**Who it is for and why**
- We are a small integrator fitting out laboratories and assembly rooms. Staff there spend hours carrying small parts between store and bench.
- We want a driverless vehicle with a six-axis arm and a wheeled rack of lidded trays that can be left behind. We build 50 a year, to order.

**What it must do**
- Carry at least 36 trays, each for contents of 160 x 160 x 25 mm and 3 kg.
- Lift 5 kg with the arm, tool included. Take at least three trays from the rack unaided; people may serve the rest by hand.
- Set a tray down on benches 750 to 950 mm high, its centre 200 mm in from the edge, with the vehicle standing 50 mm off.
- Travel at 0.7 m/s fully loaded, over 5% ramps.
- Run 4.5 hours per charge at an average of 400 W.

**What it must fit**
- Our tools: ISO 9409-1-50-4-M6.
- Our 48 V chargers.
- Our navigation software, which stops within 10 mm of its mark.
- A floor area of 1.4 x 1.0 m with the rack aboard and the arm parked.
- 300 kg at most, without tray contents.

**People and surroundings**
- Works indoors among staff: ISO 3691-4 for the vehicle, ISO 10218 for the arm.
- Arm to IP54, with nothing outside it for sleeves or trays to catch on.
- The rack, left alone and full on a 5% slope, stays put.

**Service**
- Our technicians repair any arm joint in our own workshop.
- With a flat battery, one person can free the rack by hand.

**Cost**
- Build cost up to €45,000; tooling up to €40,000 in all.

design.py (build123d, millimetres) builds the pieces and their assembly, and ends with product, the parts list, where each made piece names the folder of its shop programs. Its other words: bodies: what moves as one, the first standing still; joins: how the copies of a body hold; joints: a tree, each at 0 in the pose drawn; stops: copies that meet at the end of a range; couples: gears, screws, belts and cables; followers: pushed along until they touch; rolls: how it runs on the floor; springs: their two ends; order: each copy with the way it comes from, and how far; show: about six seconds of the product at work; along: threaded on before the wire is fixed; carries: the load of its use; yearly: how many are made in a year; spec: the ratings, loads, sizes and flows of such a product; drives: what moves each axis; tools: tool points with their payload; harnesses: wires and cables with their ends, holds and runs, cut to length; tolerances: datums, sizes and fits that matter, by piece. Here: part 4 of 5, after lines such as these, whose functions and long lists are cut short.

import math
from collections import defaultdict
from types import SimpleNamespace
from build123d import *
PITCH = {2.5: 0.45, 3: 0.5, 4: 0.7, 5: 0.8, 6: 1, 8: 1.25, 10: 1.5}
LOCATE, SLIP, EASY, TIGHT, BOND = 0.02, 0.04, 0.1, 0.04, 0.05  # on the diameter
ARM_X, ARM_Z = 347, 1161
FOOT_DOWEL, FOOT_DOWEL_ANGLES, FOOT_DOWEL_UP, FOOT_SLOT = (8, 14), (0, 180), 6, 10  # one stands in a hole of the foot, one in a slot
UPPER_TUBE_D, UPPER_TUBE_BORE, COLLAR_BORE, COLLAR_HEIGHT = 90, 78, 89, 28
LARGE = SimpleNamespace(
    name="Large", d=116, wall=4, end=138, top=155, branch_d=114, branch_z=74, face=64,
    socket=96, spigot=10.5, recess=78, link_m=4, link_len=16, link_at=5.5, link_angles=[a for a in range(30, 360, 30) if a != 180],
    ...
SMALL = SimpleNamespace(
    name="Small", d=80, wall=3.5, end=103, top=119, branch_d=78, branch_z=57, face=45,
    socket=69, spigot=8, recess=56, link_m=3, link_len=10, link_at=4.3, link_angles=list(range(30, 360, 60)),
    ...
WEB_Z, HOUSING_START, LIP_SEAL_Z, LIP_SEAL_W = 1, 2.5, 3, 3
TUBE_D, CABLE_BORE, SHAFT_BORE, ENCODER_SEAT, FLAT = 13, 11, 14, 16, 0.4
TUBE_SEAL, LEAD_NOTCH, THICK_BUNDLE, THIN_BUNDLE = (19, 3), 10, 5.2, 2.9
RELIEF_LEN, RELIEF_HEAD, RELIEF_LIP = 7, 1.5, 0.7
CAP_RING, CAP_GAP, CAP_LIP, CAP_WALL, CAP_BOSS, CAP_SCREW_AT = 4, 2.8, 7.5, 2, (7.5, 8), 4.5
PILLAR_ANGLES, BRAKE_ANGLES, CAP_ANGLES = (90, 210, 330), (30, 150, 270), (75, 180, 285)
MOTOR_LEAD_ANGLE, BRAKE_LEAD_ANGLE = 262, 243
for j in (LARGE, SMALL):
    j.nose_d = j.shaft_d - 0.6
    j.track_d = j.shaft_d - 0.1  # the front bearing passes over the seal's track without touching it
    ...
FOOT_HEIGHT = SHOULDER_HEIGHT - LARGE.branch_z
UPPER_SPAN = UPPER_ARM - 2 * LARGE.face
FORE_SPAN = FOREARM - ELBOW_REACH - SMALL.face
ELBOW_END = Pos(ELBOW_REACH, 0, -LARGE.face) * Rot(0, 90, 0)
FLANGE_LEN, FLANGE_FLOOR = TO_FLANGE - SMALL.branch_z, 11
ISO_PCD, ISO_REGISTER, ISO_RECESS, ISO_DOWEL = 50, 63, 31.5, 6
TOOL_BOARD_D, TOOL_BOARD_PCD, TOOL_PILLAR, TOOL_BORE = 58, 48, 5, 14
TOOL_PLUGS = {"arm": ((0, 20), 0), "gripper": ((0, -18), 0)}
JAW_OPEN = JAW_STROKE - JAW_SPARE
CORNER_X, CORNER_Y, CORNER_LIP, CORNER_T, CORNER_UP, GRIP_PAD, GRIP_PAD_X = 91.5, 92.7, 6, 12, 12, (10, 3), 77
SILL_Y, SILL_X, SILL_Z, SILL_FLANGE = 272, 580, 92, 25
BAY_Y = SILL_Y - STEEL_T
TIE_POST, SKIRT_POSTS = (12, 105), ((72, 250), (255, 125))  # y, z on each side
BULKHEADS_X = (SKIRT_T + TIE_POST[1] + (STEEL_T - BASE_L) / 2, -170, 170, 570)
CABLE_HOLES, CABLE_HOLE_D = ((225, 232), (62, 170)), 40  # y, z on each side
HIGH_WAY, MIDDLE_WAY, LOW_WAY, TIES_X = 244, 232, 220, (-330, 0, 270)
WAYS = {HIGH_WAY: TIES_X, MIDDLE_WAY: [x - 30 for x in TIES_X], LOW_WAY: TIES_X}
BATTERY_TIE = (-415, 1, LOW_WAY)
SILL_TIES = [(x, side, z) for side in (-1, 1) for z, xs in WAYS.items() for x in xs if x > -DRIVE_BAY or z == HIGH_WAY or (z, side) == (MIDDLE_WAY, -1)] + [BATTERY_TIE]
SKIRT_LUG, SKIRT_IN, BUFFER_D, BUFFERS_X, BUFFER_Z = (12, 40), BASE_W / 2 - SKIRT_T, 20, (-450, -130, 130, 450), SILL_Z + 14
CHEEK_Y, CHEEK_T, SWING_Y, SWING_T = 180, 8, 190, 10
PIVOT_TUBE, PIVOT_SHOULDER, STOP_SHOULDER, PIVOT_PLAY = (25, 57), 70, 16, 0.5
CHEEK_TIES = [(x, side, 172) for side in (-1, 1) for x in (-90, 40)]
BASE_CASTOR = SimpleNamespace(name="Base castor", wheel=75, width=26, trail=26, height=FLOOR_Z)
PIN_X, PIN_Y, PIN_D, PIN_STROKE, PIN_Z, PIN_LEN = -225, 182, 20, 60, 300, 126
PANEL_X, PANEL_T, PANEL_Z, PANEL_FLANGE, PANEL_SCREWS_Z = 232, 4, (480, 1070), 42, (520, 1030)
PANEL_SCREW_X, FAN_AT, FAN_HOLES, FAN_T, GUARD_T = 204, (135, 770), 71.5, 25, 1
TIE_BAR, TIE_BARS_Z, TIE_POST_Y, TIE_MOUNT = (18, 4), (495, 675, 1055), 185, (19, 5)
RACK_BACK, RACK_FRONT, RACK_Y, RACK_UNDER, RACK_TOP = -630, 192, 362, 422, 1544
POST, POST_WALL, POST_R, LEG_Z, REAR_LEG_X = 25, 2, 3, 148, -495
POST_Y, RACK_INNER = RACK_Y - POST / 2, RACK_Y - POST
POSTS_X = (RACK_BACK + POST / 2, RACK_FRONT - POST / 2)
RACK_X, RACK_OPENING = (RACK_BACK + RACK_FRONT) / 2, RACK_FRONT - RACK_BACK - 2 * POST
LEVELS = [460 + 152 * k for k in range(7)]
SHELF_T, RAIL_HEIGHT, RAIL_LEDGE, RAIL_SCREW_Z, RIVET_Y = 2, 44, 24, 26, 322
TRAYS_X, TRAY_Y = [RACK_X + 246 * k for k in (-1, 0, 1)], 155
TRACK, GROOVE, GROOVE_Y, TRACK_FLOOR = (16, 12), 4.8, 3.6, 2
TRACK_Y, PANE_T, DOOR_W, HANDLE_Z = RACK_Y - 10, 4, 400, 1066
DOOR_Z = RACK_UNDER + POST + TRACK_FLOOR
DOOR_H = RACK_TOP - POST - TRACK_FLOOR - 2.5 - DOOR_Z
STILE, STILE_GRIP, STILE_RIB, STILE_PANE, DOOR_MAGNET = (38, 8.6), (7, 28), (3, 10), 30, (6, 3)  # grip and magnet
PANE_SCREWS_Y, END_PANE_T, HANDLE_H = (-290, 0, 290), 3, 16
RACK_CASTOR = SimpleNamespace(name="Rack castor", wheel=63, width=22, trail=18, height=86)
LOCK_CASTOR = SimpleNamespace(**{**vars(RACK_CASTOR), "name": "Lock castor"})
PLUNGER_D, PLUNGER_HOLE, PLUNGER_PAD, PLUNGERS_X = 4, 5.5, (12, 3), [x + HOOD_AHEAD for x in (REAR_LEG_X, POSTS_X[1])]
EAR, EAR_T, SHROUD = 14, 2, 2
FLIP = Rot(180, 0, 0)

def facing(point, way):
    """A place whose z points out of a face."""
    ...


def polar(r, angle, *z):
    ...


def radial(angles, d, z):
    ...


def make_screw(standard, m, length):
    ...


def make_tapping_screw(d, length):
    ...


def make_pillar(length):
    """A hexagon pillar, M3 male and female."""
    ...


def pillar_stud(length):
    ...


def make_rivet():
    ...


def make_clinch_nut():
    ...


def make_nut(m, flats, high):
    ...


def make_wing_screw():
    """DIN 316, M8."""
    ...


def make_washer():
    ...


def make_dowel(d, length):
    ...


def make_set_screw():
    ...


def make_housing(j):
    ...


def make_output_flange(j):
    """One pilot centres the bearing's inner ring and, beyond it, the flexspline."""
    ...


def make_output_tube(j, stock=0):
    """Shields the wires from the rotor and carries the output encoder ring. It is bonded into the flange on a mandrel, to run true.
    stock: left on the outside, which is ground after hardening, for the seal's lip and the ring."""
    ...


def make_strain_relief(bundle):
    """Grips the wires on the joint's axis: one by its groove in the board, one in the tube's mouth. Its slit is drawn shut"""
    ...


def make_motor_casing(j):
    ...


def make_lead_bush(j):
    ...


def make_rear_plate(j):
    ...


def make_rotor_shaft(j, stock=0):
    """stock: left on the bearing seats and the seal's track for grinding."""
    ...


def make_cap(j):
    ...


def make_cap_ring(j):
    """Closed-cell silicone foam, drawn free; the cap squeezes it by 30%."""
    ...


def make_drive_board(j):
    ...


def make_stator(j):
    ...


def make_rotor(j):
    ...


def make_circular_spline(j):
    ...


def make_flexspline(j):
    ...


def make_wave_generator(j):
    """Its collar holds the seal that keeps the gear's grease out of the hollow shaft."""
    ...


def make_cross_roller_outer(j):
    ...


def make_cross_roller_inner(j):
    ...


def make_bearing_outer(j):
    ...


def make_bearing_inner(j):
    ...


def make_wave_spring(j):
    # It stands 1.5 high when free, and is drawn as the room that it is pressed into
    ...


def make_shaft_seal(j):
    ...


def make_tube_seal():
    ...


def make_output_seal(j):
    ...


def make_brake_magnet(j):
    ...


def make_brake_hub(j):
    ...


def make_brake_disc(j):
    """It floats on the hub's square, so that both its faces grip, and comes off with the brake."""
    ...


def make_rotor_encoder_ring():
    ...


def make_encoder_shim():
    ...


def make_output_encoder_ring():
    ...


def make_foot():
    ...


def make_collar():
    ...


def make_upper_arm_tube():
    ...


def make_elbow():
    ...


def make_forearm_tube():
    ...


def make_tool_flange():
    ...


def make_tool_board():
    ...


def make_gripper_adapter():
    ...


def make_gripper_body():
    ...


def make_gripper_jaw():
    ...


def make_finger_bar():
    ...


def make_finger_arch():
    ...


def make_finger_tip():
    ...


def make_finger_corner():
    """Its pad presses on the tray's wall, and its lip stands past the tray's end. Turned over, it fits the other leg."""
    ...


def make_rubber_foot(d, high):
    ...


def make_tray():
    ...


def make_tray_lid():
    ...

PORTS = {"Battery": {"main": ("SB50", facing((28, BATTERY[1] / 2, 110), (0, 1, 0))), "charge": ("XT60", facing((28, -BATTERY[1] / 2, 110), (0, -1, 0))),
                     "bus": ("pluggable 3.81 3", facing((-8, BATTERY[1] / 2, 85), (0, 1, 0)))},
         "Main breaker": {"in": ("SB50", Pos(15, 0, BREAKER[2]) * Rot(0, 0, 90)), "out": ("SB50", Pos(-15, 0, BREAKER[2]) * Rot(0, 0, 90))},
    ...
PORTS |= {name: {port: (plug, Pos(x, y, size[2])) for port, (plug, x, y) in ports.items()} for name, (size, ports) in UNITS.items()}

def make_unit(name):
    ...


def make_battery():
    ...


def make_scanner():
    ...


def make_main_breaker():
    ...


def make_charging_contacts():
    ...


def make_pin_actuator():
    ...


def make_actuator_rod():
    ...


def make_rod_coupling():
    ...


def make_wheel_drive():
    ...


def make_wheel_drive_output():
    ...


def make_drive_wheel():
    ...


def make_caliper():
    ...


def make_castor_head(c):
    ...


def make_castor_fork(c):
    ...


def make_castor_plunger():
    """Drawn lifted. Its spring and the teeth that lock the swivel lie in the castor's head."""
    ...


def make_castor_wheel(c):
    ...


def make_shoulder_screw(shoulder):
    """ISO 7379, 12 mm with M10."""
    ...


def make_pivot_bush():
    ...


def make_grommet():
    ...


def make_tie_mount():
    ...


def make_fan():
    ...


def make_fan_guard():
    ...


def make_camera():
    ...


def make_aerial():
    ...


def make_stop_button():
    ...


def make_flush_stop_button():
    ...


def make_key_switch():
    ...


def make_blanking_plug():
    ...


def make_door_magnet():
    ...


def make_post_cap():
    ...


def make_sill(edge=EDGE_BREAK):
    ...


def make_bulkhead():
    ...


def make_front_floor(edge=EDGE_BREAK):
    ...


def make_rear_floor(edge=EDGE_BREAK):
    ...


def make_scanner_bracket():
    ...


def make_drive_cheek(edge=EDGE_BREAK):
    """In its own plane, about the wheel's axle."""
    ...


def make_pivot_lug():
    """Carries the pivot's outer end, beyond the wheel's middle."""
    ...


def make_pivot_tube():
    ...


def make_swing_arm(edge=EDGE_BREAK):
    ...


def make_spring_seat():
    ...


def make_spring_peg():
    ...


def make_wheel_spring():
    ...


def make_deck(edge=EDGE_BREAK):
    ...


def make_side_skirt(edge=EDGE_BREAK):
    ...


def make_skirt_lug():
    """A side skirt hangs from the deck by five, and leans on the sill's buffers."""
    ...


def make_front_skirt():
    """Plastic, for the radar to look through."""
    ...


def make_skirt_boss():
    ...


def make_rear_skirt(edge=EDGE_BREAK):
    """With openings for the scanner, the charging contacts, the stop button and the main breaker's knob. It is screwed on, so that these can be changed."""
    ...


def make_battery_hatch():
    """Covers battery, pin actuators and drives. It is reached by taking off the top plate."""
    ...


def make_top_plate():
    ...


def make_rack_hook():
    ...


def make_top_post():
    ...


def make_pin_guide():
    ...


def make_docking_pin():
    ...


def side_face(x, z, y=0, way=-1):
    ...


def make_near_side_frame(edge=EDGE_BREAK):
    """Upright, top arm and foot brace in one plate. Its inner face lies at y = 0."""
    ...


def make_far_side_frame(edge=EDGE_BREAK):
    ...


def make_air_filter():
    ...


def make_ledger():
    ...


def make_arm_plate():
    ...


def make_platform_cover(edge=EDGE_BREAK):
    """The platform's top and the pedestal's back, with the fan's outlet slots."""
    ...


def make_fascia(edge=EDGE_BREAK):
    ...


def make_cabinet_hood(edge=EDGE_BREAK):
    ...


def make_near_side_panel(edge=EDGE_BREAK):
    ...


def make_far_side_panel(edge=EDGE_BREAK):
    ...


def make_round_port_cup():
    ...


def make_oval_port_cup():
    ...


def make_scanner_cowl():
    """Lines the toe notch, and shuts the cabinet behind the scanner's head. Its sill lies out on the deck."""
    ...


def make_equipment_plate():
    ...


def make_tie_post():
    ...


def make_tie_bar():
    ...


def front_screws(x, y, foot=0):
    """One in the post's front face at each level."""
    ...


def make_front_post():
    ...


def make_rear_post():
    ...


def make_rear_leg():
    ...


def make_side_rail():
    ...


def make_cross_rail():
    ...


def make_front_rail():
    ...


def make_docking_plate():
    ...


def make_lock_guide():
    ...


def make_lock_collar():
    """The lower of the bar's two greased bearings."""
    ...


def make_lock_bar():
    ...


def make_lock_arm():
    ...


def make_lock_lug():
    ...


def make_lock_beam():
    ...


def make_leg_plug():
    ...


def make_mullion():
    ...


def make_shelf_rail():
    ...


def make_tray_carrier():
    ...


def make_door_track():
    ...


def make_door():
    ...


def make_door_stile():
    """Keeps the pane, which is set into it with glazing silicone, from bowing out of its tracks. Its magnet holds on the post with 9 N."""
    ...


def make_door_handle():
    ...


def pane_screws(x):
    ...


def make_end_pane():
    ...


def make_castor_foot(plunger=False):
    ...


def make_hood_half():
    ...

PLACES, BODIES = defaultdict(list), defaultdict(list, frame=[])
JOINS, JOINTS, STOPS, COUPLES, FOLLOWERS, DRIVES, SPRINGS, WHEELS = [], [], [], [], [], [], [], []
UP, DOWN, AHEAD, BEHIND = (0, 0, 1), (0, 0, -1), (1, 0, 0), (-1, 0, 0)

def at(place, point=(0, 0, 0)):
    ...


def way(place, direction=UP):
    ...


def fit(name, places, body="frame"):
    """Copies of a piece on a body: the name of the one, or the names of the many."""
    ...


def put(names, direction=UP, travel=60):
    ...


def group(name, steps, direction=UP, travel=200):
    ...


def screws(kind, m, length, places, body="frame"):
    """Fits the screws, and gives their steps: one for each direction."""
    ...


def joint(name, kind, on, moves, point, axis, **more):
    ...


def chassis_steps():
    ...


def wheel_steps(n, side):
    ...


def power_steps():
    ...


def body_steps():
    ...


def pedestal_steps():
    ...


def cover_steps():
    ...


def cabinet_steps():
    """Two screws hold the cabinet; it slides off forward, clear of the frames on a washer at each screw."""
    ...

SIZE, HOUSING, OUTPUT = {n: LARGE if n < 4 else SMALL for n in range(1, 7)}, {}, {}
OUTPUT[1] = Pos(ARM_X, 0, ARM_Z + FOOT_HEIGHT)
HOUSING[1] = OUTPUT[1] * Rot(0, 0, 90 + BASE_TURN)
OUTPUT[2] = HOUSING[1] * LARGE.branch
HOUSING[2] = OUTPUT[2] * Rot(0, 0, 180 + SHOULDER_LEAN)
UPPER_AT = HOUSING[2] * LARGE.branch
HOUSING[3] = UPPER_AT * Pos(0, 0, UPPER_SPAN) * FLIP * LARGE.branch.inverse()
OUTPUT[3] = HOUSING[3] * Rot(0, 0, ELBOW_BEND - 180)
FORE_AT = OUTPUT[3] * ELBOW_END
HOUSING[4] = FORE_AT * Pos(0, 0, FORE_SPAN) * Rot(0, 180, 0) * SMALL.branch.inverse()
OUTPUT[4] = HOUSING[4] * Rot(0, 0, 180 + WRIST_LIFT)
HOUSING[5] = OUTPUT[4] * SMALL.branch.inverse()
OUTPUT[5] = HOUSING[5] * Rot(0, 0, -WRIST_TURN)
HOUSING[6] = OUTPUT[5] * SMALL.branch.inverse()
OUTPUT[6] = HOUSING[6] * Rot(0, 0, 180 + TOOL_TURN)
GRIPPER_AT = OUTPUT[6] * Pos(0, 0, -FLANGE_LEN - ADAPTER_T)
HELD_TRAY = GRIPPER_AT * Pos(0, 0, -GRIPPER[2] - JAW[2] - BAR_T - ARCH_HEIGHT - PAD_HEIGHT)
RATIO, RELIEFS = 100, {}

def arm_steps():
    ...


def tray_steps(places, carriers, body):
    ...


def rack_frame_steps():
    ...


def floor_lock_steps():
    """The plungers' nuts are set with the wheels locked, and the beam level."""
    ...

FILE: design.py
def rack_steps():
    """The arm serves the two nearer rows of the open top shelf; the other slots are a store that is filled and emptied through the doors."""
    steps, sides = rack_frame_steps() + floor_lock_steps(), [Pos(RACK_X, 0, 0) * Rot(0, 0, turn) for turn in (0, 180)]
    steps.append(put(fit("Mullion", [side * Pos(0, -RACK_INNER, 0) for side in sides], "rack"), AHEAD, 40))
    for k, z in enumerate(LEVELS):
        rails = [side * Pos(0, -RACK_INNER, z) for side in sides]
        carriers = fit("Tray carrier", [Pos(x, 0, z + SHELF_T) for x in TRAYS_X], "rack")
        rivets = fit("Rivet", [Pos(x, y, z + 2 * SHELF_T) for x in TRAYS_X for y in (-RIVET_Y, RIVET_Y)], "rack")
        steps += group(f"shelf {k + 1}", [put(carriers[0]), put(fit("Shelf rail", rails, "rack"), DOWN), put(carriers[1:]), put(rivets, UP, 20)], AHEAD, 850)
        for rail in rails:
            *ends, middle = [rail * side_face(x - RACK_X, RAIL_SCREW_Z, SHELF_T, 1) for x in (*POSTS_X, RACK_X)]
            steps += [put(fit("Rack screw", ends, "rack"), way(middle), 30), *screws("Button", 4, 6, [middle] * (k % 3 == 0), "rack")]
        slots = [(Pos(x, y, z + 2 * SHELF_T), carrier) for x, carrier in zip(TRAYS_X, carriers) for y in (-TRAY_Y, TRAY_Y)]
        steps += tray_steps(*map(list, zip(*slots)), "rack")  # in use the trays go in last, through the doors
    shut, travel = (RACK_OPENING - DOOR_W) / 2, RACK_OPENING - DOOR_W - STILE_GRIP[1] - STILE_RIB[0]  # the inner door's grip always stays in reach
    for side, label in zip(sides, ("near", "far")):
        tracks = fit("Door track", [side * Pos(0, -TRACK_Y, RACK_UNDER + POST), side * Pos(0, -TRACK_Y, RACK_TOP - POST) * FLIP], "rack")
        n = 1 if label == "near" else 2
        JOINS.extend([track, f"Side rail-{n + 2 * k}", "glue"] for k, track in enumerate(tracks))  # acrylic adhesive
        posts = [f"Front post-{n}", f"Rear post-{n}"][::1 if n == 1 else -1]
        doors, stiles, leaves = [], [], []
        leaves_of = {1: f"{label} outer door", -1: f"{label} inner door"}
        for hand, name in leaves_of.items():
            middle = side * Pos(hand * shut, -TRACK_Y - hand * GROOVE_Y, DOOR_Z)
            edge = middle * Pos(hand * DOOR_W / 2, 0, DOOR_H / 2) * Rot(0, 90 - 90 * hand, 0)
            doors.append(fit("Door", middle * Rot(0, 0, 90 - 90 * hand), name))
            stiles.append(fit("Door stile", edge, name))
            magnet = fit("Door magnet", edge * facing((0, 0, 0), BEHIND), name)
            JOINS.extend([[magnet, stiles[-1], "glue"], [stiles[-1], doors[-1], "glue"]])  # the pane lies in silicone, which lets it grow
            leaves += group(name, [put(doors[-1]), put(stiles[-1], way(edge, AHEAD)), put(magnet, way(edge, AHEAD))], UP, 60)
            joint(name, "slide", "rack", name, at(middle), way(edge, BEHIND), range=[0, travel], holds_by=[magnet, posts[::hand][0]])
            STOPS.append({"joint": name, "at": 0, "between": [stiles[-1], posts[::hand][0]]})
        STOPS.extend({"joint": name, "at": travel, "between": [doors[0], stiles[1]][::hand]} for hand, name in leaves_of.items())
        handle = fit("Door handle", side * Pos(RACK_OPENING / 2 - STILE_GRIP[0] - 0.5, -TRACK_Y - GROOVE_Y, HANDLE_Z), leaves_of[1])
        JOINS.append([handle, stiles[0], "glue"])
        outward = way(side, (0, -1, 0))
        steps += group(f"{label} doors", [put(tracks[0]), *leaves, put(tracks[1]), put(handle, outward)], outward, 40)
    # Once the pins are down, the rack stands free on its castors and the vehicle drives out from under it; no slide guides it
    joint("undock", "slide", "frame", "rack", (PIN_X, 0, RACK_UNDER), BEHIND, range=[0, 900], comes_out=True, after={"docking pin 1": -PIN_STROKE, "docking pin 2": -PIN_STROKE})
    steps.append(put(fit("Rack screw", [p for side in (-1, 1) for p in front_screws(POSTS_X[1], side * POST_Y)], "rack"), AHEAD, 30))
    return steps + [put(fit("End pane", Pos(RACK_BACK, 0, 0), "rack"), BEHIND), put(fit("Rack screw", pane_screws(RACK_BACK - END_PANE_T), "rack"), BEHIND, 30)]


def docking_steps():
    built, rolled = group("rack", rack_steps(), BEHIND, 900)
    return [built, {**rolled, "aside": {copy: [0, 0, -PIN_STROKE] for n in (1, 2) for copy in BODIES[f"docking pin {n}"]}}]


def held_tray_steps():
    # The tray stays behind when the fingers open; no slide guides it
    joint("set down", "slide", "hand", "held tray", at(HELD_TRAY), DOWN, range=[0, 120], comes_out=True, after={"jaw 1": JAW_OPEN},
          holds_by=["Finger tip-1", f"Tray-{len(PLACES['Tray']) + 1}"])
    built, taken = group("held tray", tray_steps([HELD_TRAY], [], "held tray"), DOWN, 80)
    opened = {copy: [JAW_OPEN * c for c in way(GRIPPER_AT, (0, side, 0))] for n, side in ((1, 1), (2, -1)) for copy in BODIES[f"jaw {n}"]}
    return [built, {**taken, "aside": opened}]


ORDER = [*group("vehicle", chassis_steps() + wheel_steps(1, -1) + wheel_steps(2, 1)), *power_steps(), *body_steps(), *pedestal_steps(), *cover_steps(), *arm_steps(),
         *cabinet_steps(), *docking_steps(), *held_tray_steps()]


# ======== Wiring ========
# All of it lies inside
# Rails
#   48 V, 40 A: battery, main breaker, fuse block. From there 20 A through the contactor to the wheel driver, 15 A to the arm controller, 5 A to the converter
#   48 V, 15 A: charging contacts through the charge diode, which keeps them dead, to the battery
#       All joints at rated torque and full speed take 28 A, but run out of travel in 2 s, which the time-lag fuse bears. Past J3: 3.6 A behind a 5 A fuse on its board
#   24 V, 6 A: converter to computer and safety controller; the latter and its module feed scanners, radar, pin actuators, contactor coil, sounder, fan and the wheel driver's logic
#   24 V, 1 A: tool board to gripper.  12, 5 and 3.3 V are made on each drive board.  5 V: computer to camera, wheel driver to its encoders
# Loads and inputs
#   J1 to J6: motor on J3 and brake on J4 of the joint's board ("J1 motor", "J1 brake" ...); both encoder chips sit on that board, over their rings
#       J1 to J3 take 7 A a phase at their rating, 11 with 5 kg at full reach and 18 at their peak. A thermistor in their winding (J6), and one at every bridge, sets how long
#   Swing arm calipers: wheel driver ("Caliper 1", "Caliper 2"), lifted with the wheel brakes; the arm moves only while they grip
#   Wheel motors, brakes and encoders: wheel driver ("Wheel 1", "Wheel 2"), commanded by the computer ("Wheel bus"); that bus goes on to the battery's BMS ("Battery bus")
#   Gripper: tool board ("Gripper").  Docking pins: safety controller ("Pin 1", "Pin 2").  Camera and aerial: computer
#   Four scanners, the radar and four stop buttons: two channels each. A stop ramps arm and wheels down, and then takes their torque off on two channels ("Arm stop", "Wheel stop").
#       The wheel driver reports safe speed back, and the contactor's mirror contact is read before each start ("Coil")
#   Key switch: safety controller ("Key"); one way it frees the drives after a stop, the other it lifts the wheel brakes for pushing

# Free lengths from hold to hold
LENGTHS = {"Battery": [180, 180], "Main": [285, 355, 295, 490], "Battery bus": [415, 300, 310], "Charge": [330], "Charge diode": [140], "Wheel fuse": [150], "Wheel supply": [155],
           "Wheel 1": [330], "Wheel 2": [330], "Pin 1": [305, 295, 490, 90], "Pin 2": [305, 295, 420, 90], "Scanner": [430, 355, 295, 520, 86], "Scanner 2": [155], "Scanner 3": [440],
           "Scanner 4": [430], "Radar": [360], "Rear stop": [310, 355, 300, 160], "Sounder": [165], "Coil": [385], "Wheel stop": [235],
           "Arm supply": [380, 190, 265], "Converter": [390, 105], "Wheel bus": [360, 190, 81], "Safety bus": [490, 85], "Computer supply": [100, 80], "Safety supply": [125],
           "Safety net": [75, 80], "Arm net": [130], "Arm stop": [77, 250], "Stop button": [79, 560], "Near stop": [105, 580], "Key": [110, 520], "Fan": [140], "Camera": [280, 95],
           "Aerial": [320, 70], "Arm base": [85, 195, 129, 55], "Shoulder": [82, 64, 129, 55], "Upper arm": [82, 410, 82], "Forearm": [60, 129, 490, 60], "Wrist 1": [40, 96, 47, 58],
           "Wrist 2": [40, 96, 47, 58], "Tool": [40, 96, 60], "Gripper": [80],
           "Caliper 1": [150, 135, 335], "Caliper 2": [150, 135, 335], "Top stop": [105, 500],
           **{f"J{n} {lead}": lengths[n > 3] for n in SIZE for lead, lengths in (("motor", ([37, 53, 45], [76])), ("brake", ([72], [52])))}}
HARNESSES = []


def harness(name, after, a, route, b, wires=None, cable=None, branch=None, **run):
    """One lead from end a to end b. In the route, a hold is a dictionary, and a point is where the fitter leads it.
    branch: points, end and wires of a second leg that leaves at the last hold."""
    lengths, via, holds = iter(LENGTHS.get(name, ())), ["a"], {}
    via.append(next(lengths, 0))
    for item in route:
        if isinstance(item, dict):
            holds[hold := f"hold {len(holds) + 1}"] = item
            via += [hold, next(lengths, 0)]
        else:
            via.append(list(item))
    content = {"cables": [{"from": "a", "to": "b", **cable}]} if cable else {}
    if wires:
        content["wires"] = [[net, f"a.{k}", f"b.{k}", size, amps] for k, (net, size, amps) in enumerate(wires, 1)]
    ends, runs = {"a": a, "b": b}, [{"via": via + ["b"], **run}]
    if branch:
        points, ends["c"], more = branch
        runs.append({"via": [hold, next(lengths, 0), *points, "c"]})
        content["wires"] += [[net, f"a.{len(wires) + k}", f"c.{k}", size, amps] for k, (net, size, amps) in enumerate(more, 1)]
    HARNESSES.append({"name": name, "after": after, "ends": ends, "holds": holds, "runs": runs, **content})


def end_on(copy, by, place, **more):
    return {"on": copy, "by": by, "at": at(place), "out": way(place), "row": way(place, AHEAD), **more}


def port(unit, name="io", n=1, **more):
    plug, place = PORTS[unit][name]
    return end_on(f"{unit}-{n}", plug, PLACES[unit][n - 1] * place * Pos(0, 0, SHROUD), **more)


def pair(volts, size, amps):
    return [(f"+{volts}V", size + " red", amps), ("GND", size + " black", amps)]


def cores(kind, d, *nets, first=1):
    colours = ("brown", "white", "green", "yellow", "grey", "pink", "blue", "red", "black", "violet")
    return {"kind": kind, "d": d, "cores": [[net, str(k), str(k), " ".join([colours[k - first], *size]), amps] for k, (net, amps, *size) in enumerate(nets, first)]}


def sill_tie(x, side, z, d):
    return {"tie": f"Tie mount-{SILL_TIES.index((x, side, z)) + 1}", "at": [x, side * (BAY_Y - TIE_MOUNT[1] - d / 2), z], "along": list(AHEAD)}


def bar_tie(n, y, d, after="Tie bar-1"):
    return {"tie": f"Tie bar-{n}", "at": [PANEL_X + TIE_POST[1] + TIE_BAR[1] + d / 2, y, TIE_BARS_Z[n - 1]], "along": list(UP), "after": after}


def through(bulkhead, side, rise):
    y, z = CABLE_HOLES[0]
    return (BULKHEADS_X[bulkhead], side * y, z + rise)


def along_sill(side, z, d):
    """From the rear to the deck's opening, through the grommets; some ways begin in the battery's bay."""
    rise = 0.75 * (z - MIDDLE_WAY)
    return [item for k, x in enumerate(WAYS[z]) if (x, side, z) in SILL_TIES for item in (through(k, side, rise), sill_tie(x, side, z, d))]


BUS_LEAD = cores("3x0.25 screened cable", 4.8, ("CANH", 0.05), ("CANL", 0.05), ("GND", 0.05))
SENSOR_LEAD = cores("6x0.25 cable, twisted pairs", 5.4, ("+24V", 0.2), ("GND", 0.2), ("OSSD1", 0.02), ("OSSD2", 0.02), ("DATA+", 0.02), ("DATA-", 0.02))
STOP_LEAD = cores("4x0.34 cable", 5.2, *((f"STOP{n}{side}", 0.02) for n in (1, 2) for side in "AB"))


def vehicle_wiring():
    floor, late = "Battery-1", {"after": "Tie bar-1"}
    heavy, main = lambda amps: pair(48, "AWG12 flex", amps), pair(48, "10 mm2 flex", 33)
    harness("Battery", floor, port("Battery", "main"), [(-330, 235, 218), sill_tie(*BATTERY_TIE, 12.2), through(0, 1, -7), (-540, 220, 240)], port("Main breaker", "in"), main)
    harness("Main", floor, port("Main breaker", "out"), [(-545, 195, 250), *along_sill(1, HIGH_WAY, 12.2), (385, 210, 252), (430, 100, 250), (500, -20, 235)], port("Fuse block", "battery"), main)
    harness("Battery bus", floor, port("Battery", "bus"), [(-335, 200, 191), (-260, 245, 222), *along_sill(1, MIDDLE_WAY, 4.8), (345, 215, 215), (340, 110, 200)], port("Wheel driver", "battery"), cable=BUS_LEAD)
    harness("Charge", floor, port("Charging contacts", "out"), [(-522, -180, 150), (-530, -215, 205), through(0, -1, -7), (-410, -217, 215)], port("Charge diode", "in"), heavy(15))
    harness("Charge diode", floor, port("Charge diode", "out"), [(-330, -205, 205)], port("Battery", "charge"), heavy(15))
    harness("Wheel fuse", floor, port("Fuse block", "wheels"), [(475, 35, 205)], port("Contactor", "in"), heavy(15))
    harness("Wheel supply", floor, port("Contactor", "out"), [(410, 75, 205)], port("Wheel driver", "supply"), heavy(15))
    y, z = CABLE_HOLES[1]
    for n, side in ((1, -1), (2, 1)):
        harness(f"Wheel {n}", floor, port("Wheel drive", n=n), [(100, side * y, 115), (BULKHEADS_X[2], side * y, z), (260, side * y, 192)], port("Wheel driver", f"motor {n}"),
                [("U", "AWG16 flex red", 9), ("V", "AWG16 flex yellow", 9), ("W", "AWG16 flex blue", 9), ("BRAKE+", "AWG22 flex brown", 0.3), ("BRAKE-", "AWG22 flex white", 0.3)],
                cores("4x0.25 screened robot cable", 5.2, ("+5V", 0.1), ("GND", 0.1), ("ENC+", 0.02), ("ENC-", 0.02), first=6), cover="braid")
        ties = [{"tie": f"Tie mount-{len(SILL_TIES) + k}", "at": [x, side * (CHEEK_Y - TIE_MOUNT[1] - 2), high], "along": list(AHEAD)} for k, (x, on, high) in enumerate(CHEEK_TIES, 1) if on == side]
        harness(f"Caliper {n}", floor, port("Caliper", -side, n), [(-145, side * 125, 120), *ties, (110, side * 95, z), (BULKHEADS_X[2], side * (y + 8), z - 8), (250, side * 35, 172)],
                port("Wheel driver", f"caliper {n}"), pair(24, "AWG22 flex", 0.4), cover="sleeve")
        harness(f"Pin {n}", floor, port("Pin actuator", n=n), [(PIN_X, side * 245, 195), *along_sill(side, LOW_WAY, 5.2), *([(300, -110, 255), (325, 10, 400)] if n == 1 else [(325, 150, 240)]),
                bar_tie(1, (30, 140)[n - 1], 5.2)], port("Safety controller", f"pin {n}", **late), cable=cores("4x0.34 cable", 5.2, ("+24V", 1), ("GND", 1), ("RAISE", 0.01), ("POSITION", 0.01)))
    harness("Scanner", floor, port("Scanner"), [(-555, -95, 150), (-560, -180, 215), *along_sill(-1, HIGH_WAY, 5.4), (350, -140, 255), (375, 30, 390), bar_tie(1, 70, 5.4)],
            port("Safety controller", "scanner", **late), cable=SENSOR_LEAD)
    module = lambda name: port("Safety module", name)
    for n, route in ((2, [(400, -214, 225)]), (3, [(415, 165, 225), (395, 0, 230), (382, -130, 205)]), (4, [(30, -35, 232), (50, -62, 190), (BULKHEADS_X[2], -y - 6, z + 9), (255, -125, 205)])):
        harness(f"Scanner {n}", floor, port("Scanner", n=n), route, module(f"scanner {n}"), cable=SENSOR_LEAD)
    harness("Radar", floor, port("Radar"), [(525, 40, 190), (440, -40, 225), (408, -140, 210)], module("radar"), cable=SENSOR_LEAD)
    harness("Rear stop", floor, port("Stop button"), [(-532, -160, 235), (-535, -205, 234), *along_sill(-1, MIDDLE_WAY, 5.2), (318, -235, 200)], module("stop"), cable=STOP_LEAD)
    harness("Sounder", floor, port("Sounder"), [(245, -195, 175)], module("sounder"), pair(24, "AWG24", 0.05))
    harness("Coil", floor, port("Contactor", "coil", keyed="coding pin"), [(440, 100, 215), (410, 20, 180), (400, -130, 185)], module("coil"),
            pair(24, "AWG22 flex", 0.3) + [(f"MIRROR{side}", "AWG22 flex white", 0.02) for side in "AB"], cover="sleeve")
    harness("Wheel stop", floor, port("Wheel driver", "safety"), [(322, -80, 215)], module("drive"),
            cable=cores("10x0.25 cable", 6.6, ("+24V", 0.3), ("GND", 0.3), *((f"{net}{n}{side}", 0.02) for net in ("STO", "SPEED") for n in (1, 2) for side in "AB")))

def pedestal_wiring():
    bars = "Tie bar-1"
    patch = {"kind": "Cat6 slim patch cable", "d": 3.8}
    harness("Arm supply", bars, port("Fuse block", "arm"), [(430, -130, 300), bar_tie(1, -160, 6), bar_tie(2, -160, 6), (345, -135, 840)], port("Arm controller", "supply"), pair(48, "AWG14 flex", 14))
    harness("Converter", bars, port("Fuse block", "converter"), [(430, -90, 310), bar_tie(1, -130, 4.8)], port("Converter", "supply"), pair(48, "AWG18 flex", 3.5))
    harness("Wheel bus", bars, port("Wheel driver", "bus"), [(350, -70, 420), bar_tie(1, -60, 4.8), bar_tie(2, -60, 4.8)], port("Computer", "bus"), cable=BUS_LEAD)
    harness("Safety bus", bars, port("Safety module", "bus"), [(365, -125, 240), (400, 60, 390), bar_tie(1, 110, 5.6)], port("Safety controller", "module"),
            cable=cores("4x0.5 cable, twisted pairs", 5.6, ("+24V", 1.5), ("GND", 1.5), ("SAFE+", 0.05), ("SAFE-", 0.05)))
    harness("Computer supply", bars, port("Converter", "computer"), [bar_tie(2, -120, 4.8)], port("Computer", "supply"), pair(24, "AWG18 flex", 1.5))
    harness("Safety supply", bars, port("Converter", "safety"), [(322, -35, 585)], port("Safety controller", "supply"), pair(24, "AWG18 flex", 4))
    harness("Safety net", bars, port("Safety controller", "net"), [bar_tie(2, 10, 3.8)], port("Computer", "safety"), cable=patch)
    harness("Arm net", bars, port("Computer", "net"), [(345, -45, 850)], port("Arm controller", "net"), cable=patch)
    harness("Arm stop", bars, port("Safety controller", "arm"), [bar_tie(2, 60, 5.2), (335, 60, 850)], port("Arm controller", "stop"), cable=STOP_LEAD)
    # The three switches' leads are long enough to draw the cabinet 150 mm forward and unplug them
    harness("Stop button", bars, port("Safety controller", "stop"), [bar_tie(2, 140, 5.2), (480, 130, 780), (540, 80, 920), (480, 90, 1030)], port("Stop button", n=3), cable=STOP_LEAD)
    harness("Near stop", bars, port("Safety controller", "near stop"), [bar_tie(2, 80, 5.2), (480, -10, 770), (520, -70, 920), (480, -90, 1030)], port("Flush stop button"), cable=STOP_LEAD)
    harness("Key", bars, port("Safety controller", "key"), [bar_tie(2, 40, 3.1), (480, 50, 760), (520, 50, 870), (480, 100, 960)], port("Key switch"),
            [("+24V", "AWG22 flex red", 0.01), ("RESET", "AWG22 flex white", 0.01), ("RELEASE", "AWG22 flex grey", 0.01)])
    harness("Top stop", "@arm plate", port("Safety controller", "top stop"), [bar_tie(2, 120, 5.2, "@arm plate"), (335, 105, 900), (285, 90, 1060)], port("Stop button", n=2), cable=STOP_LEAD)
    harness("Fan", bars, end_on("Fan-1", "lead", facing((PANEL_X + 20, FAN_AT[0] - 25, FAN_AT[1] - 40), DOWN)), [(300, 102, 665)], port("Safety controller", "fan"), pair(24, "AWG24", 0.1))
    harness("Camera", "@arm plate", port("Computer", "camera"), [(360, -22, 880), bar_tie(3, -20, 4, "@arm plate")], port("Camera"), cable={"kind": "USB cable", "d": 4, "amps": 0.2})
    harness("Aerial", "@arm plate", port("Computer", "aerial"), [(360, 60, 890), bar_tie(3, 140, 2.8, "@arm plate")], port("Aerial"), cable={"kind": "coax RG174", "d": 2.8})


def arm_wiring():
    copy = lambda n, what: f"{SIZE[n].name} {what}-{(n - 1) % 3 + 1}"
    on_board = lambda n, ref, **more: {"board": copy(n, "drive board"), "ref": ref, **more}

    def bus(gauge, amps, plus="+48V"):
        """Each pole of the supply runs on two wires and two contacts."""
        supply = [(net, f"AWG{gauge} PTFE flex {colour}", amps / 2) for net, colour in ((plus, "red"), ("GND", "black")) for _ in range(2)]
        return supply + [(net, f"AWG{max(gauge, 22)} PTFE flex {colour}", 0.05) for net, colour in (("CANH", "yellow"), ("CANL", "green"))]

    def by_tube(n):
        """From the board's plug to the axis. The wires twist only between the two strain reliefs, clear of the tube."""
        j, here, (mouth, top) = SIZE[n], HOUSING[n], RELIEFS[n]
        plug, ref = ("wrist", "J5") if n == 3 else ("tube", "J1")
        (x, y), middle = j.plugs[plug][0], (RELIEF_LEN + RELIEF_HEAD) / 2
        grips = [{"by": bush, "at": at(here, (0, 0, z)), "along": way(here), "after": after}
                 for bush, z, after in ((top, j.board_z - RELIEF_LIP + middle, top), (mouth, WEB_Z + RELIEF_LEN - middle, f"@J{n}"))]
        return on_board(n, ref, fitted_in_place=True, after=top), [at(here, (x / 2, y / 2, j.top - CAP_WALL - 4)), *grips]

    def by_branch(n):
        """From the board's plug, through its notch to a tie on the pillar, and on to the branch."""
        j, here = SIZE[n], HOUSING[n]
        (x, y), r = j.plugs["branch"][0], j.casing_d / 2 + 3
        tie = {"tie": f"{j.name} pillar-{3 * ((n - 1) % 3 + 1)}", "at": at(here, polar(j.pillar_pcd / 2 + 3, PILLAR_ANGLES[2] + 8, j.brake_z + 8)), "along": way(here),
               "after": RELIEFS[n][0] if n == 4 else f"@J{n}"}  # J4 is tied while it is held off the forearm, whose wires have the slack for that
        return on_board(n, "J2", after=copy(n, "drive board")), [at(here, ((x + r) / 2, y / 2, j.top - CAP_WALL - 4)), at(here, (r, -3, j.board_z)), tie,
                                                                 at(here, polar(r + 1, PILLAR_ANGLES[2] + 7, j.casing_end - 5))]

    def link(name, after, start, between, finish, wires):
        harness(name, after, start[0], [*start[1], *between, *finish[1][::-1]], finish[0], wires, cover="twisted")

    for n, j in SIZE.items():
        here, large, r = HOUSING[n], j is LARGE, j.casing_d / 2 + 3.5
        for name, ref, part, angle, d, z, wires in (
                ("motor", "J3", "stator", MOTOR_LEAD_ANGLE, j.stator_d - 4, j.lead_z, [(p, f"AWG{16 if large else 22} PTFE {c}", 11 if large else 2.2) for p, c in zip("UVW", ("red", "yellow", "blue"))]),
                ("brake", "J4", "brake", BRAKE_LEAD_ANGLE, j.brake_d, j.brake_z + 7, [("+BRAKE", "AWG26 PTFE red", 0.13), ("BRAKE", "AWG26 PTFE white", 0.13)])):
            (x, y), (u, v) = j.plugs[name][0], polar(r, angle)
            route, branch = [at(here, p) for p in ((u, v, z + 4), (u, v, j.board_z), ((x + u) / 2, (y + v) / 2, j.top - CAP_WALL - (4 if name == "motor" else 8)))], None
            if large and name == "motor":
                (x, y), route[1] = j.plugs["winding"][0], {"at": at(here, (u, v, j.board_z - 10)), "along": way(here)}
                branch = ([at(here, p) for p in ((u - 5, v + 2, j.board_z), ((x + u) / 2, (y + v) / 2, j.board_z + 15))], on_board(n, "J6", fitted_in_place=True),
                          [(net, "AWG28 PTFE white", 0.01) for net in ("T_MOTOR", "GND")])
            harness(f"J{n} {name}", copy(n, "drive board"), end_on(copy(n, part), "lead", here * radial([angle], d, z)[0] * Rot(0, 0, 90)), route,
                    on_board(n, ref, fitted_in_place=name == "motor"), wires, branch=branch)
    link("Arm base", "@J1", (port("Arm controller", "arm"), [bar_tie(3, 0, THICK_BUNDLE, "@J1")]), [(ARM_X, 0, ARM_Z)], by_tube(1), bus(16, 13))
    link("Shoulder", "@J1", by_branch(1), [], by_tube(2), bus(16, 11))
    link("Upper arm", "@J2", by_branch(2), [at(UPPER_AT, (0, 0, z)) for z in (40, UPPER_SPAN - 40)], by_branch(3), bus(16, 8))
    link("Forearm", "@J3", by_tube(3), [at(OUTPUT[3], (20, 0, -45)), *(at(FORE_AT, (0, 0, z)) for z in (10, FORE_SPAN - 30))], by_branch(4), bus(24, 3.6, "+WRIST>+48V"))
    link("Wrist 1", "@J4", by_tube(4), [], by_branch(5), bus(24, 2.6))
    link("Wrist 2", "@J5", by_tube(5), [], by_branch(6), bus(24, 1.6))
    link("Tool", "@J6", by_tube(6), [at(OUTPUT[6], (0, TOOL_PLUGS["arm"][0][1] / 2, -7))], ({"board": "Tool board-1", "ref": "J1"}, []), bus(24, 0.6))
    harness("Gripper", "Tool board-1", {"board": "Tool board-1", "ref": "J2", "fitted_in_place": True},
            [at(OUTPUT[6], p) for p in ((0, TOOL_PLUGS["gripper"][0][1] / 2, -11), (0, -2, FLANGE_FLOOR + TOOL_PILLAR - FLANGE_LEN))], end_on("Gripper body-1", "JST PH 4", GRIPPER_AT * Pos(0, 0, SHROUD)),
            pair(24, "AWG26 PTFE", 1) + [("CANH", "AWG26 PTFE yellow", 0.05), ("CANL", "AWG26 PTFE green", 0.05)])


vehicle_wiring()
pedestal_wiring()
arm_wiring()

# ======== The assembly ========

def copies(name, piece):
    return [place * piece for place in PLACES[name]]


if __name__ == "__main__":
    assembly = Compound(children=[
        *copies("Large housing", make_housing(LARGE)),  # Large housing
        *copies("Large motor casing", make_motor_casing(LARGE)),  # Large motor casing
        *copies("Large rear plate", make_rear_plate(LARGE)),  # Large rear plate
        *copies("Large output flange", make_output_flange(LARGE)),  # Large output flange
        *copies("Large rotor shaft", make_rotor_shaft(LARGE)),  # Large rotor shaft
        *copies("Large output tube", make_output_tube(LARGE)),  # Large output tube
        *copies("Large cap", make_cap(LARGE)),  # Large cap
        *copies("Large cap ring", make_cap_ring(LARGE)),  # Large cap ring
        *copies("Large drive board", make_drive_board(LARGE)),  # Large drive board
        *copies("Large stator", make_stator(LARGE)),  # Large stator
        *copies("Large rotor", make_rotor(LARGE)),  # Large rotor
        *copies("Large circular spline", make_circular_spline(LARGE)),  # Large circular spline
        *copies("Large wave generator", make_wave_generator(LARGE)),  # Large wave generator
        *copies("Large flexspline", make_flexspline(LARGE)),  # Large flexspline
        *copies("Large output bearing outer ring", make_cross_roller_outer(LARGE)),  # Large output bearing outer ring
        *copies("Large output bearing inner ring", make_cross_roller_inner(LARGE)),  # Large output bearing inner ring
        *copies("Large brake", make_brake_magnet(LARGE)),  # Large brake
        *copies("Large brake disc", make_brake_disc(LARGE)),  # Large brake disc
        *copies("Large brake hub", make_brake_hub(LARGE)),  # Large brake hub
        *copies("Large rotor bearing outer ring", make_bearing_outer(LARGE)),  # Large rotor bearing outer ring
        *copies("Large rotor bearing inner ring", make_bearing_inner(LARGE)),  # Large rotor bearing inner ring
        *copies("Large wave spring", make_wave_spring(LARGE)),  # Large wave spring
        *copies("Large shaft seal", make_shaft_seal(LARGE)),  # Large shaft seal
        *copies("Large output seal", make_output_seal(LARGE)),  # Large output seal
        *copies("Large lead bush", make_lead_bush(LARGE)),  # Large lead bush
        *copies("Large pillar", make_pillar(LARGE.pillar)),  # Large pillar
        *copies("Small housing", make_housing(SMALL)),  # Small housing
        *copies("Small motor casing", make_motor_casing(SMALL)),  # Small motor casing
        *copies("Small rear plate", make_rear_plate(SMALL)),  # Small rear plate
        *copies("Small output flange", make_output_flange(SMALL)),  # Small output flange
        *copies("Small rotor shaft", make_rotor_shaft(SMALL)),  # Small rotor shaft
        *copies("Small output tube", make_output_tube(SMALL)),  # Small output tube
        *copies("Small cap", make_cap(SMALL)),  # Small cap
        *copies("Small cap ring", make_cap_ring(SMALL)),  # Small cap ring
        *copies("Small drive board", make_drive_board(SMALL)),  # Small drive board
        *copies("Small stator", make_stator(SMALL)),  # Small stator
        *copies("Small rotor", make_rotor(SMALL)),  # Small rotor
        *copies("Small circular spline", make_circular_spline(SMALL)),  # Small circular spline
        *copies("Small wave generator", make_wave_generator(SMALL)),  # Small wave generator
        *copies("Small flexspline", make_flexspline(SMALL)),  # Small flexspline
        *copies("Small output bearing outer ring", make_cross_roller_outer(SMALL)),  # Small output bearing outer ring
        *copies("Small output bearing inner ring", make_cross_roller_inner(SMALL)),  # Small output bearing inner ring
        *copies("Small brake", make_brake_magnet(SMALL)),  # Small brake
        *copies("Small brake disc", make_brake_disc(SMALL)),  # Small brake disc
        *copies("Small brake hub", make_brake_hub(SMALL)),  # Small brake hub
        *copies("Small rotor bearing outer ring", make_bearing_outer(SMALL)),  # Small rotor bearing outer ring
        *copies("Small rotor bearing inner ring", make_bearing_inner(SMALL)),  # Small rotor bearing inner ring
        *copies("Small wave spring", make_wave_spring(SMALL)),  # Small wave spring
        *copies("Small shaft seal", make_shaft_seal(SMALL)),  # Small shaft seal
        *copies("Small output seal", make_output_seal(SMALL)),  # Small output seal
        *copies("Small lead bush", make_lead_bush(SMALL)),  # Small lead bush
        *copies("Small pillar", make_pillar(SMALL.pillar)),  # Small pillar
        *copies("Rotor encoder ring", make_rotor_encoder_ring()),  # Rotor encoder ring
        *copies("Encoder shim", make_encoder_shim()),  # Encoder shim
        *copies("Output encoder ring", make_output_encoder_ring()),  # Output encoder ring
        *copies("Set screw", make_set_screw()),  # Set screw
        *copies("Tube seal", make_tube_seal()),  # Tube seal
        *copies("Thick strain relief", make_strain_relief(THICK_BUNDLE)),  # Thick strain relief
        *copies("Thin strain relief", make_strain_relief(THIN_BUNDLE)),  # Thin strain relief
        *copies("Foot dowel", make_dowel(*FOOT_DOWEL)),  # Foot dowel
        *copies("Foot", make_foot()),  # Foot
        *copies("Collar", make_collar()),  # Collar
        *copies("Upper arm tube", make_upper_arm_tube()),  # Upper arm tube
        *copies("Elbow", make_elbow()),  # Elbow
        *copies("Forearm tube", make_forearm_tube()),  # Forearm tube
        *copies("Tool flange", make_tool_flange()),  # Tool flange
        *copies("Tool board", make_tool_board()),  # Tool board
        *copies("Gripper adapter", make_gripper_adapter()),  # Gripper adapter
        *copies("Tool pillar", make_pillar(TOOL_PILLAR)),  # Tool pillar
        *copies("Dowel", make_dowel(ISO_DOWEL, 12)),  # Dowel
        *copies("Gripper body", make_gripper_body()),  # Gripper body
        *copies("Gripper jaw", make_gripper_jaw()),  # Gripper jaw
        *copies("Finger bar", make_finger_bar()),  # Finger bar
        *copies("Finger arch", make_finger_arch()),  # Finger arch
        *copies("Finger tip", make_finger_tip()),  # Finger tip
        *copies("Finger corner", make_finger_corner()),  # Finger corner
        *copies("Grip pad", make_rubber_foot(*GRIP_PAD)),  # Grip pad
        *copies("Tray", make_tray()),  # Tray
        *copies("Tray lid", make_tray_lid()),  # Tray lid
        *copies("Sill", make_sill()),  # Sill
        *copies("Bulkhead", make_bulkhead()),  # Bulkhead
        *copies("Front floor", make_front_floor()),  # Front floor
        *copies("Rear floor", make_rear_floor()),  # Rear floor
        *copies("Drive cheek", make_drive_cheek()),  # Drive cheek
        *copies("Pivot lug", make_pivot_lug()),  # Pivot lug
        *copies("Swing arm", make_swing_arm()),  # Swing arm
        *copies("Pivot tube", make_pivot_tube()),  # Pivot tube
        *copies("Spring seat", make_spring_seat()),  # Spring seat
        *copies("Spring peg", make_spring_peg()),  # Spring peg
        *copies("Wheel spring", make_wheel_spring()),  # Wheel spring
        *copies("Deck", make_deck()),  # Deck
        *copies("Side skirt", make_side_skirt()),  # Side skirt
        *copies("Skirt lug", make_skirt_lug()),  # Skirt lug
        *copies("Skirt buffer", make_rubber_foot(BUFFER_D, SKIRT_IN - SILL_Y)),  # Skirt buffer
        *copies("Front skirt", make_front_skirt()),  # Front skirt
        *copies("Skirt boss", make_skirt_boss()),  # Skirt boss
        *copies("Rear skirt", make_rear_skirt()),  # Rear skirt
        *copies("Battery hatch", make_battery_hatch()),  # Battery hatch
        *copies("Top plate", make_top_plate()),  # Top plate
        *copies("Rack hook", make_rack_hook()),  # Rack hook
        *copies("Top post", make_top_post()),  # Top post
        *copies("Pin guide", make_pin_guide()),  # Pin guide
        *copies("Docking pin", make_docking_pin()),  # Docking pin
        *copies("Wheel drive", make_wheel_drive()),  # Wheel drive
        *copies("Wheel drive output", make_wheel_drive_output()),  # Wheel drive output
        *copies("Drive wheel", make_drive_wheel()),  # Drive wheel
        *copies("Caliper", make_caliper()),  # Caliper
        *copies("Pivot screw", make_shoulder_screw(PIVOT_SHOULDER)),  # Pivot screw
        *copies("Stop screw", make_shoulder_screw(STOP_SHOULDER)),  # Stop screw
        *copies("Lock nut", make_nut(10, 16, 5)),  # Lock nut
        *copies("Washer", make_washer()),  # Washer
        *copies("Weld nut", make_nut(5, 10, 4)),  # Weld nut
        *copies("Pivot bush", make_pivot_bush()),  # Pivot bush
        *copies("Base castor head", make_castor_head(BASE_CASTOR)),  # Base castor head
        *copies("Base castor fork", make_castor_fork(BASE_CASTOR)),  # Base castor fork
        *copies("Base castor wheel", make_castor_wheel(BASE_CASTOR)),  # Base castor wheel
        *copies("Rack castor head", make_castor_head(RACK_CASTOR)),  # Rack castor head
        *copies("Rack castor fork", make_castor_fork(RACK_CASTOR)),  # Rack castor fork
        *copies("Rack castor wheel", make_castor_wheel(RACK_CASTOR)),  # Rack castor wheel
        *copies("Lock castor head", make_castor_head(LOCK_CASTOR)),  # Lock castor head
        *copies("Lock castor fork", make_castor_fork(LOCK_CASTOR)),  # Lock castor fork
        *copies("Lock castor wheel", make_castor_wheel(LOCK_CASTOR)),  # Lock castor wheel
        *copies("Lock castor plunger", make_castor_plunger()),  # Lock castor plunger
        *copies("Grommet", make_grommet()),  # Grommet
        *copies("Battery", make_battery()),  # Battery
        *copies("Scanner", make_scanner()),  # Scanner
        *copies("Scanner bracket", make_scanner_bracket()),  # Scanner bracket
        *copies("Scanner cowl", make_scanner_cowl()),  # Scanner cowl
        *copies("Radar", make_unit("Radar")),  # Radar
        *copies("Safety module", make_unit("Safety module")),  # Safety module
        *copies("Sounder", make_unit("Sounder")),  # Sounder
        *copies("Main breaker", make_main_breaker()),  # Main breaker
        *copies("Charging contacts", make_charging_contacts()),  # Charging contacts
        *copies("Pin actuator", make_pin_actuator()),  # Pin actuator
        *copies("Actuator rod", make_actuator_rod()),  # Actuator rod
        *copies("Rod coupling", make_rod_coupling()),  # Rod coupling
        *copies("Arm controller", make_unit("Arm controller")),  # Arm controller
        *copies("Computer", make_unit("Computer")),  # Computer
        *copies("Safety controller", make_unit("Safety controller")),  # Safety controller
        *copies("Converter", make_unit("Converter")),  # Converter
        *copies("Wheel driver", make_unit("Wheel driver")),  # Wheel driver
        *copies("Contactor", make_unit("Contactor")),  # Contactor
        *copies("Fuse block", make_unit("Fuse block")),  # Fuse block
        *copies("Charge diode", make_unit("Charge diode")),  # Charge diode
        *copies("Tie post", make_tie_post()),  # Tie post
        *copies("Skirt post", make_tie_post()),  # Skirt post
        *copies("Tie bar", make_tie_bar()),  # Tie bar
        *copies("Tie mount", make_tie_mount()),  # Tie mount
        *copies("Fan", make_fan()),  # Fan
        *copies("Fan guard", make_fan_guard()),  # Fan guard
        *copies("Camera", make_camera()),  # Camera
        *copies("Aerial", make_aerial()),  # Aerial
        *copies("Aerial nut", make_nut(16, 21, 4)),  # Aerial nut
        *copies("Stop button", make_stop_button()),  # Stop button
        *copies("Flush stop button", make_flush_stop_button()),  # Flush stop button
        *copies("Key switch", make_key_switch()),  # Key switch
        *copies("Panel nut", make_nut(22, 27, 4)),  # Panel nut
        *copies("Blanking plug", make_blanking_plug()),  # Blanking plug
        *copies("Clinch nut", make_clinch_nut()),  # Clinch nut
        *copies("Near side frame", make_near_side_frame()),  # Near side frame
        *copies("Far side frame", make_far_side_frame()),  # Far side frame
        *copies("Air filter", make_air_filter()),  # Air filter
        *copies("Ledger", make_ledger()),  # Ledger
        *copies("Arm plate", make_arm_plate()),  # Arm plate
        *copies("Platform cover", make_platform_cover()),  # Platform cover
        *copies("Fascia", make_fascia()),  # Fascia
        *copies("Equipment plate", make_equipment_plate()),  # Equipment plate
        *copies("Cabinet hood", make_cabinet_hood()),  # Cabinet hood
        *copies("Near side panel", make_near_side_panel()),  # Near side panel
        *copies("Far side panel", make_far_side_panel()),  # Far side panel
        *copies("Round port cup", make_round_port_cup()),  # Round port cup
        *copies("Oval port cup", make_oval_port_cup()),  # Oval port cup
        *copies("Front post", make_front_post()),  # Front post
        *copies("Rear post", make_rear_post()),  # Rear post
        *copies("Rear leg", make_rear_leg()),  # Rear leg
        *copies("Side rail", make_side_rail()),  # Side rail
        *copies("Cross rail", make_cross_rail()),  # Cross rail
        *copies("Front rail", make_front_rail()),  # Front rail
        *copies("Docking plate", make_docking_plate()),  # Docking plate
        *copies("Lock guide", make_lock_guide()),  # Lock guide
        *copies("Lock collar", make_lock_collar()),  # Lock collar
        *copies("Lock bar", make_lock_bar()),  # Lock bar
        *copies("Lock arm", make_lock_arm()),  # Lock arm
        *copies("Lock lug", make_lock_lug()),  # Lock lug
        *copies("Lock beam", make_lock_beam()),  # Lock beam
        *copies("Plunger nut", make_nut(PLUNGER_D, 7, 3.2)),  # Plunger nut
        *copies("Release screw", make_wing_screw()),  # Release screw
        *copies("Leg plug", make_leg_plug()),  # Leg plug
        *copies("Mullion", make_mullion()),  # Mullion
        *copies("Shelf rail", make_shelf_rail()),  # Shelf rail
        *copies("Tray carrier", make_tray_carrier()),  # Tray carrier
        *copies("Door track", make_door_track()),  # Door track
        *copies("Door", make_door()),  # Door
        *copies("Door stile", make_door_stile()),  # Door stile
        *copies("Door handle", make_door_handle()),  # Door handle
        *copies("End pane", make_end_pane()),  # End pane
        *copies("Castor foot", make_castor_foot()),  # Castor foot
        *copies("Lock foot", make_castor_foot(plunger=True)),  # Lock foot
        *copies("Hood half", make_hood_half()),  # Hood half
        *copies("Door magnet", make_door_magnet()),  # Door magnet
        *copies("Post cap", make_post_cap()),  # Post cap
        *copies("Rivet", make_rivet()),  # Rivet
        *copies("Rack screw", make_tapping_screw(4.8, 13)),  # Rack screw
        *copies("Port screw", make_tapping_screw(3.5, 9.5)),  # Port screw
        *copies("Forming screw", make_screw("ISO10642", 3, 10)),  # Forming screw
        *copies("Button screw M3x6", make_screw("ISO7380", 3, 6)),  # Button screw M3x6
        *copies("Button screw M4x10", make_screw("ISO7380", 4, 10)),  # Button screw M4x10
        *copies("Button screw M4x6", make_screw("ISO7380", 4, 6)),  # Button screw M4x6
        *copies("Cap screw M2.5x12", make_screw("ISO4762", 2.5, 12)),  # Cap screw M2.5x12
        *copies("Cap screw M3x12", make_screw("ISO4762", 3, 12)),  # Cap screw M3x12
        *copies("Cap screw M3x16", make_screw("ISO4762", 3, 16)),  # Cap screw M3x16
        *copies("Cap screw M3x20", make_screw("ISO4762", 3, 20)),  # Cap screw M3x20
        *copies("Cap screw M4x16", make_screw("ISO4762", 4, 16)),  # Cap screw M4x16
        *copies("Cap screw M4x30", make_screw("ISO4762", 4, 30)),  # Cap screw M4x30
        *copies("Cap screw M4x6", make_screw("ISO4762", 4, 6)),  # Cap screw M4x6
        *copies("Cap screw M4x8", make_screw("ISO4762", 4, 8)),  # Cap screw M4x8
        *copies("Cap screw M5x16", make_screw("ISO4762", 5, 16)),  # Cap screw M5x16
        *copies("Cap screw M6x12", make_screw("ISO4762", 6, 12)),  # Cap screw M6x12
        *copies("Cap screw M6x16", make_screw("ISO4762", 6, 16)),  # Cap screw M6x16
        *copies("Cap screw M6x20", make_screw("ISO4762", 6, 20)),  # Cap screw M6x20
        *copies("Cap screw M6x30", make_screw("ISO4762", 6, 30)),  # Cap screw M6x30
        *copies("Cap screw M8x20", make_screw("ISO4762", 8, 20)),  # Cap screw M8x20
        *copies("Cap screw M8x25", make_screw("ISO4762", 8, 25)),  # Cap screw M8x25
        *copies("Cap screw M8x35", make_screw("ISO4762", 8, 35)),  # Cap screw M8x35
        *copies("Sunk screw M3x10", make_screw("ISO10642", 3, 10)),  # Sunk screw M3x10
        *copies("Sunk screw M3x20", make_screw("ISO10642", 3, 20)),  # Sunk screw M3x20
        *copies("Sunk screw M4x14", make_screw("ISO10642", 4, 14)),  # Sunk screw M4x14
        *copies("Sunk screw M4x16", make_screw("ISO10642", 4, 16)),  # Sunk screw M4x16
        *copies("Sunk screw M4x20", make_screw("ISO10642", 4, 20)),  # Sunk screw M4x20
        *copies("Sunk screw M5x16", make_screw("ISO10642", 5, 16)),  # Sunk screw M5x16
        *copies("Sunk screw M6x16", make_screw("ISO10642", 6, 16)),  # Sunk screw M6x16
        *copies("Sunk screw M6x50", make_screw("ISO10642", 6, 50)),  # Sunk screw M6x50
        *copies("Sunk screw M8x20", make_screw("ISO10642", 8, 20)),  # Sunk screw M8x20
    ])


def made(folder, material, finish, **more):
    return {"folder": folder, "material": material, "finish": finish, **more}


def bought(what, grams, finish, **more):
    return {"bought": what, "grams": grams, "finish": finish, **more}


def stud(m, z0, z1, pitch=None, male=True):
    return {"male": male, "d": m, "pitch": pitch or PITCH[m], "from": [0, 0, z0], "to": [0, 0, z1]}


def tapped(places, m, depth):
    return [{"male": False, "d": m, "pitch": PITCH[m], "from": at(p), "to": at(p, (0, 0, -depth))} for p in places]


def pillar_threads(length):
    return [stud(3, 0, -pillar_stud(length)), *tapped([Pos(0, 0, length)], 3, min(length - 0.4, 7))]


def toleranced(datums, *features):
    return {"general": "ISO 2768-mK", "datums": datums, "features": list(features)}


def bore_fit(d, z, size, face=Pos(), **more):
    return {"at": at(face, (0, 0, z)), "d": d, "size": size, **more}


def shaft_fit(d, z, size, **more):
    return {"at": on_round(d, z), "size": size, **more}


def face_fit(d, z):
    return {"at": on_round(d, z), "place": 0.05}


def on_round(d, z):
    """A point of a turned piece, clear of its holes and flats."""
    return [-d / 2, 0, z]


def socket_fit(j, face):
    return bore_fit(j.socket, 1 - j.spigot, "H8", face)


def spigot_fit(j, z):
    return shaft_fit(j.socket - EASY, z, "h8")


def joint_tolerances(j):
    """The fits that set gear, stator, bearings and seals on one axis, and the lengths that the encoder's shim makes up for."""
    rim, pilot, front, rear = j.cross_d - LOCATE, j.stator_seat - LOCATE, j.front_z + j.ball_w / 2, j.rear_z + j.ball_w / 2
    pieces = {"housing": {"datums": [[j.cross_d / 2 - 1, 0, j.seat_z], [0, 0, j.gear_z]], "features": [bore_fit(j.cross_d, j.gear_z, [0, 0.04]), socket_fit(j, j.branch)]},
              "motor casing": toleranced([on_round(rim - 2, j.gear_z), on_round(rim, j.gear_z + 1)], shaft_fit(rim, j.gear_z + 1, "h7"), bore_fit(j.spline_d, j.wall_z - 1, "H7", position=0.03),
                                         bore_fit(j.seal_d, j.rib_z - 1, "H8"), bore_fit(j.front_seat, front, "JS7", position=0.03), bore_fit(j.stator_seat, j.stack_z + 1, "JS7", position=0.05),
                                         face_fit(j.ball_d - 1, j.front_z), face_fit(j.casing_d - 3, j.casing_end)),
              "rear plate": toleranced([on_round(j.casing_d - 3, j.casing_end), on_round(pilot, j.rear_z + 1)], shaft_fit(pilot, j.rear_z + 1, "h7"),
                                       bore_fit(j.rear_seat, rear, "H7", position=0.03), face_fit(j.casing_d - 3, j.brake_z)),
              "rotor shaft": toleranced([on_round(j.shaft_d + 1.5, j.motor_z), on_round(j.seat_d, front)], shaft_fit(j.nose_d, j.wall_z - 1, "h7"), shaft_fit(j.track_d, j.rib_z, "h8", ra=0.4),
                                        shaft_fit(j.seat_d, front, "js5"), shaft_fit(j.seat_d, rear, "js5"), shaft_fit(j.shaft_d + 2.5, j.stack_z, "h7"),
                                        shaft_fit(ENCODER_SEAT - LOCATE, j.encoder_z + 1, "js7"), face_fit(ENCODER_SEAT + 0.4, j.shoulder_z)),
              "output tube": toleranced([on_round(TUBE_D - 1.1, WEB_Z)], shaft_fit(TUBE_D, j.spline_z, "h6", ra=0.4)),
              "output flange": toleranced([on_round(j.cross_race - 6, j.cross_z), on_round(j.cross_bore - LOCATE / 2, j.gear_z)], shaft_fit(j.cross_bore - LOCATE / 2, j.gear_z, "h7"),
                                          bore_fit(TUBE_D + BOND, j.gear_z, "H7"), shaft_fit(j.cross_d - 8, LIP_SEAL_Z + 1, "h9", ra=0.8), spigot_fit(j, -1))}
    return {f"{j.name} {name}": entry for name, entry in pieces.items()}


def link_tolerances():
    """Each spigot has 0.1 to 0.2 of play in its socket."""
    rim = lambda j, z=0: [on_round(j.branch_d - 3, z)]
    return {"Foot": toleranced(rim(LARGE, FOOT_HEIGHT), socket_fit(LARGE, Pos(0, 0, FOOT_HEIGHT))),
            "Collar": toleranced(rim(LARGE), spigot_fit(LARGE, -1), bore_fit(COLLAR_BORE, 1, "H8")),
            "Upper arm tube": toleranced([on_round(UPPER_TUBE_BORE + 4, -LARGE.spigot)], *(shaft_fit(COLLAR_BORE - EASY, z, "h8") for z in (1, UPPER_SPAN - 1))),
            "Elbow": {"datums": rim(LARGE), "features": [socket_fit(LARGE, Pos()), socket_fit(SMALL, ELBOW_END)]},
            "Forearm tube": toleranced(rim(SMALL), *(spigot_fit(SMALL, z) for z in (-1, FORE_SPAN + 1))),
            "Tool flange": toleranced(rim(SMALL), socket_fit(SMALL, Pos()), shaft_fit(ISO_REGISTER, 2 - FLANGE_LEN, "h8"), bore_fit(ISO_RECESS, 2 - FLANGE_LEN, "H7"))}


BAR, SHEET, CAST, STEEL = "aluminium 6061-T6", "aluminium 5052-H32", "aluminium A356", "mild steel S235"
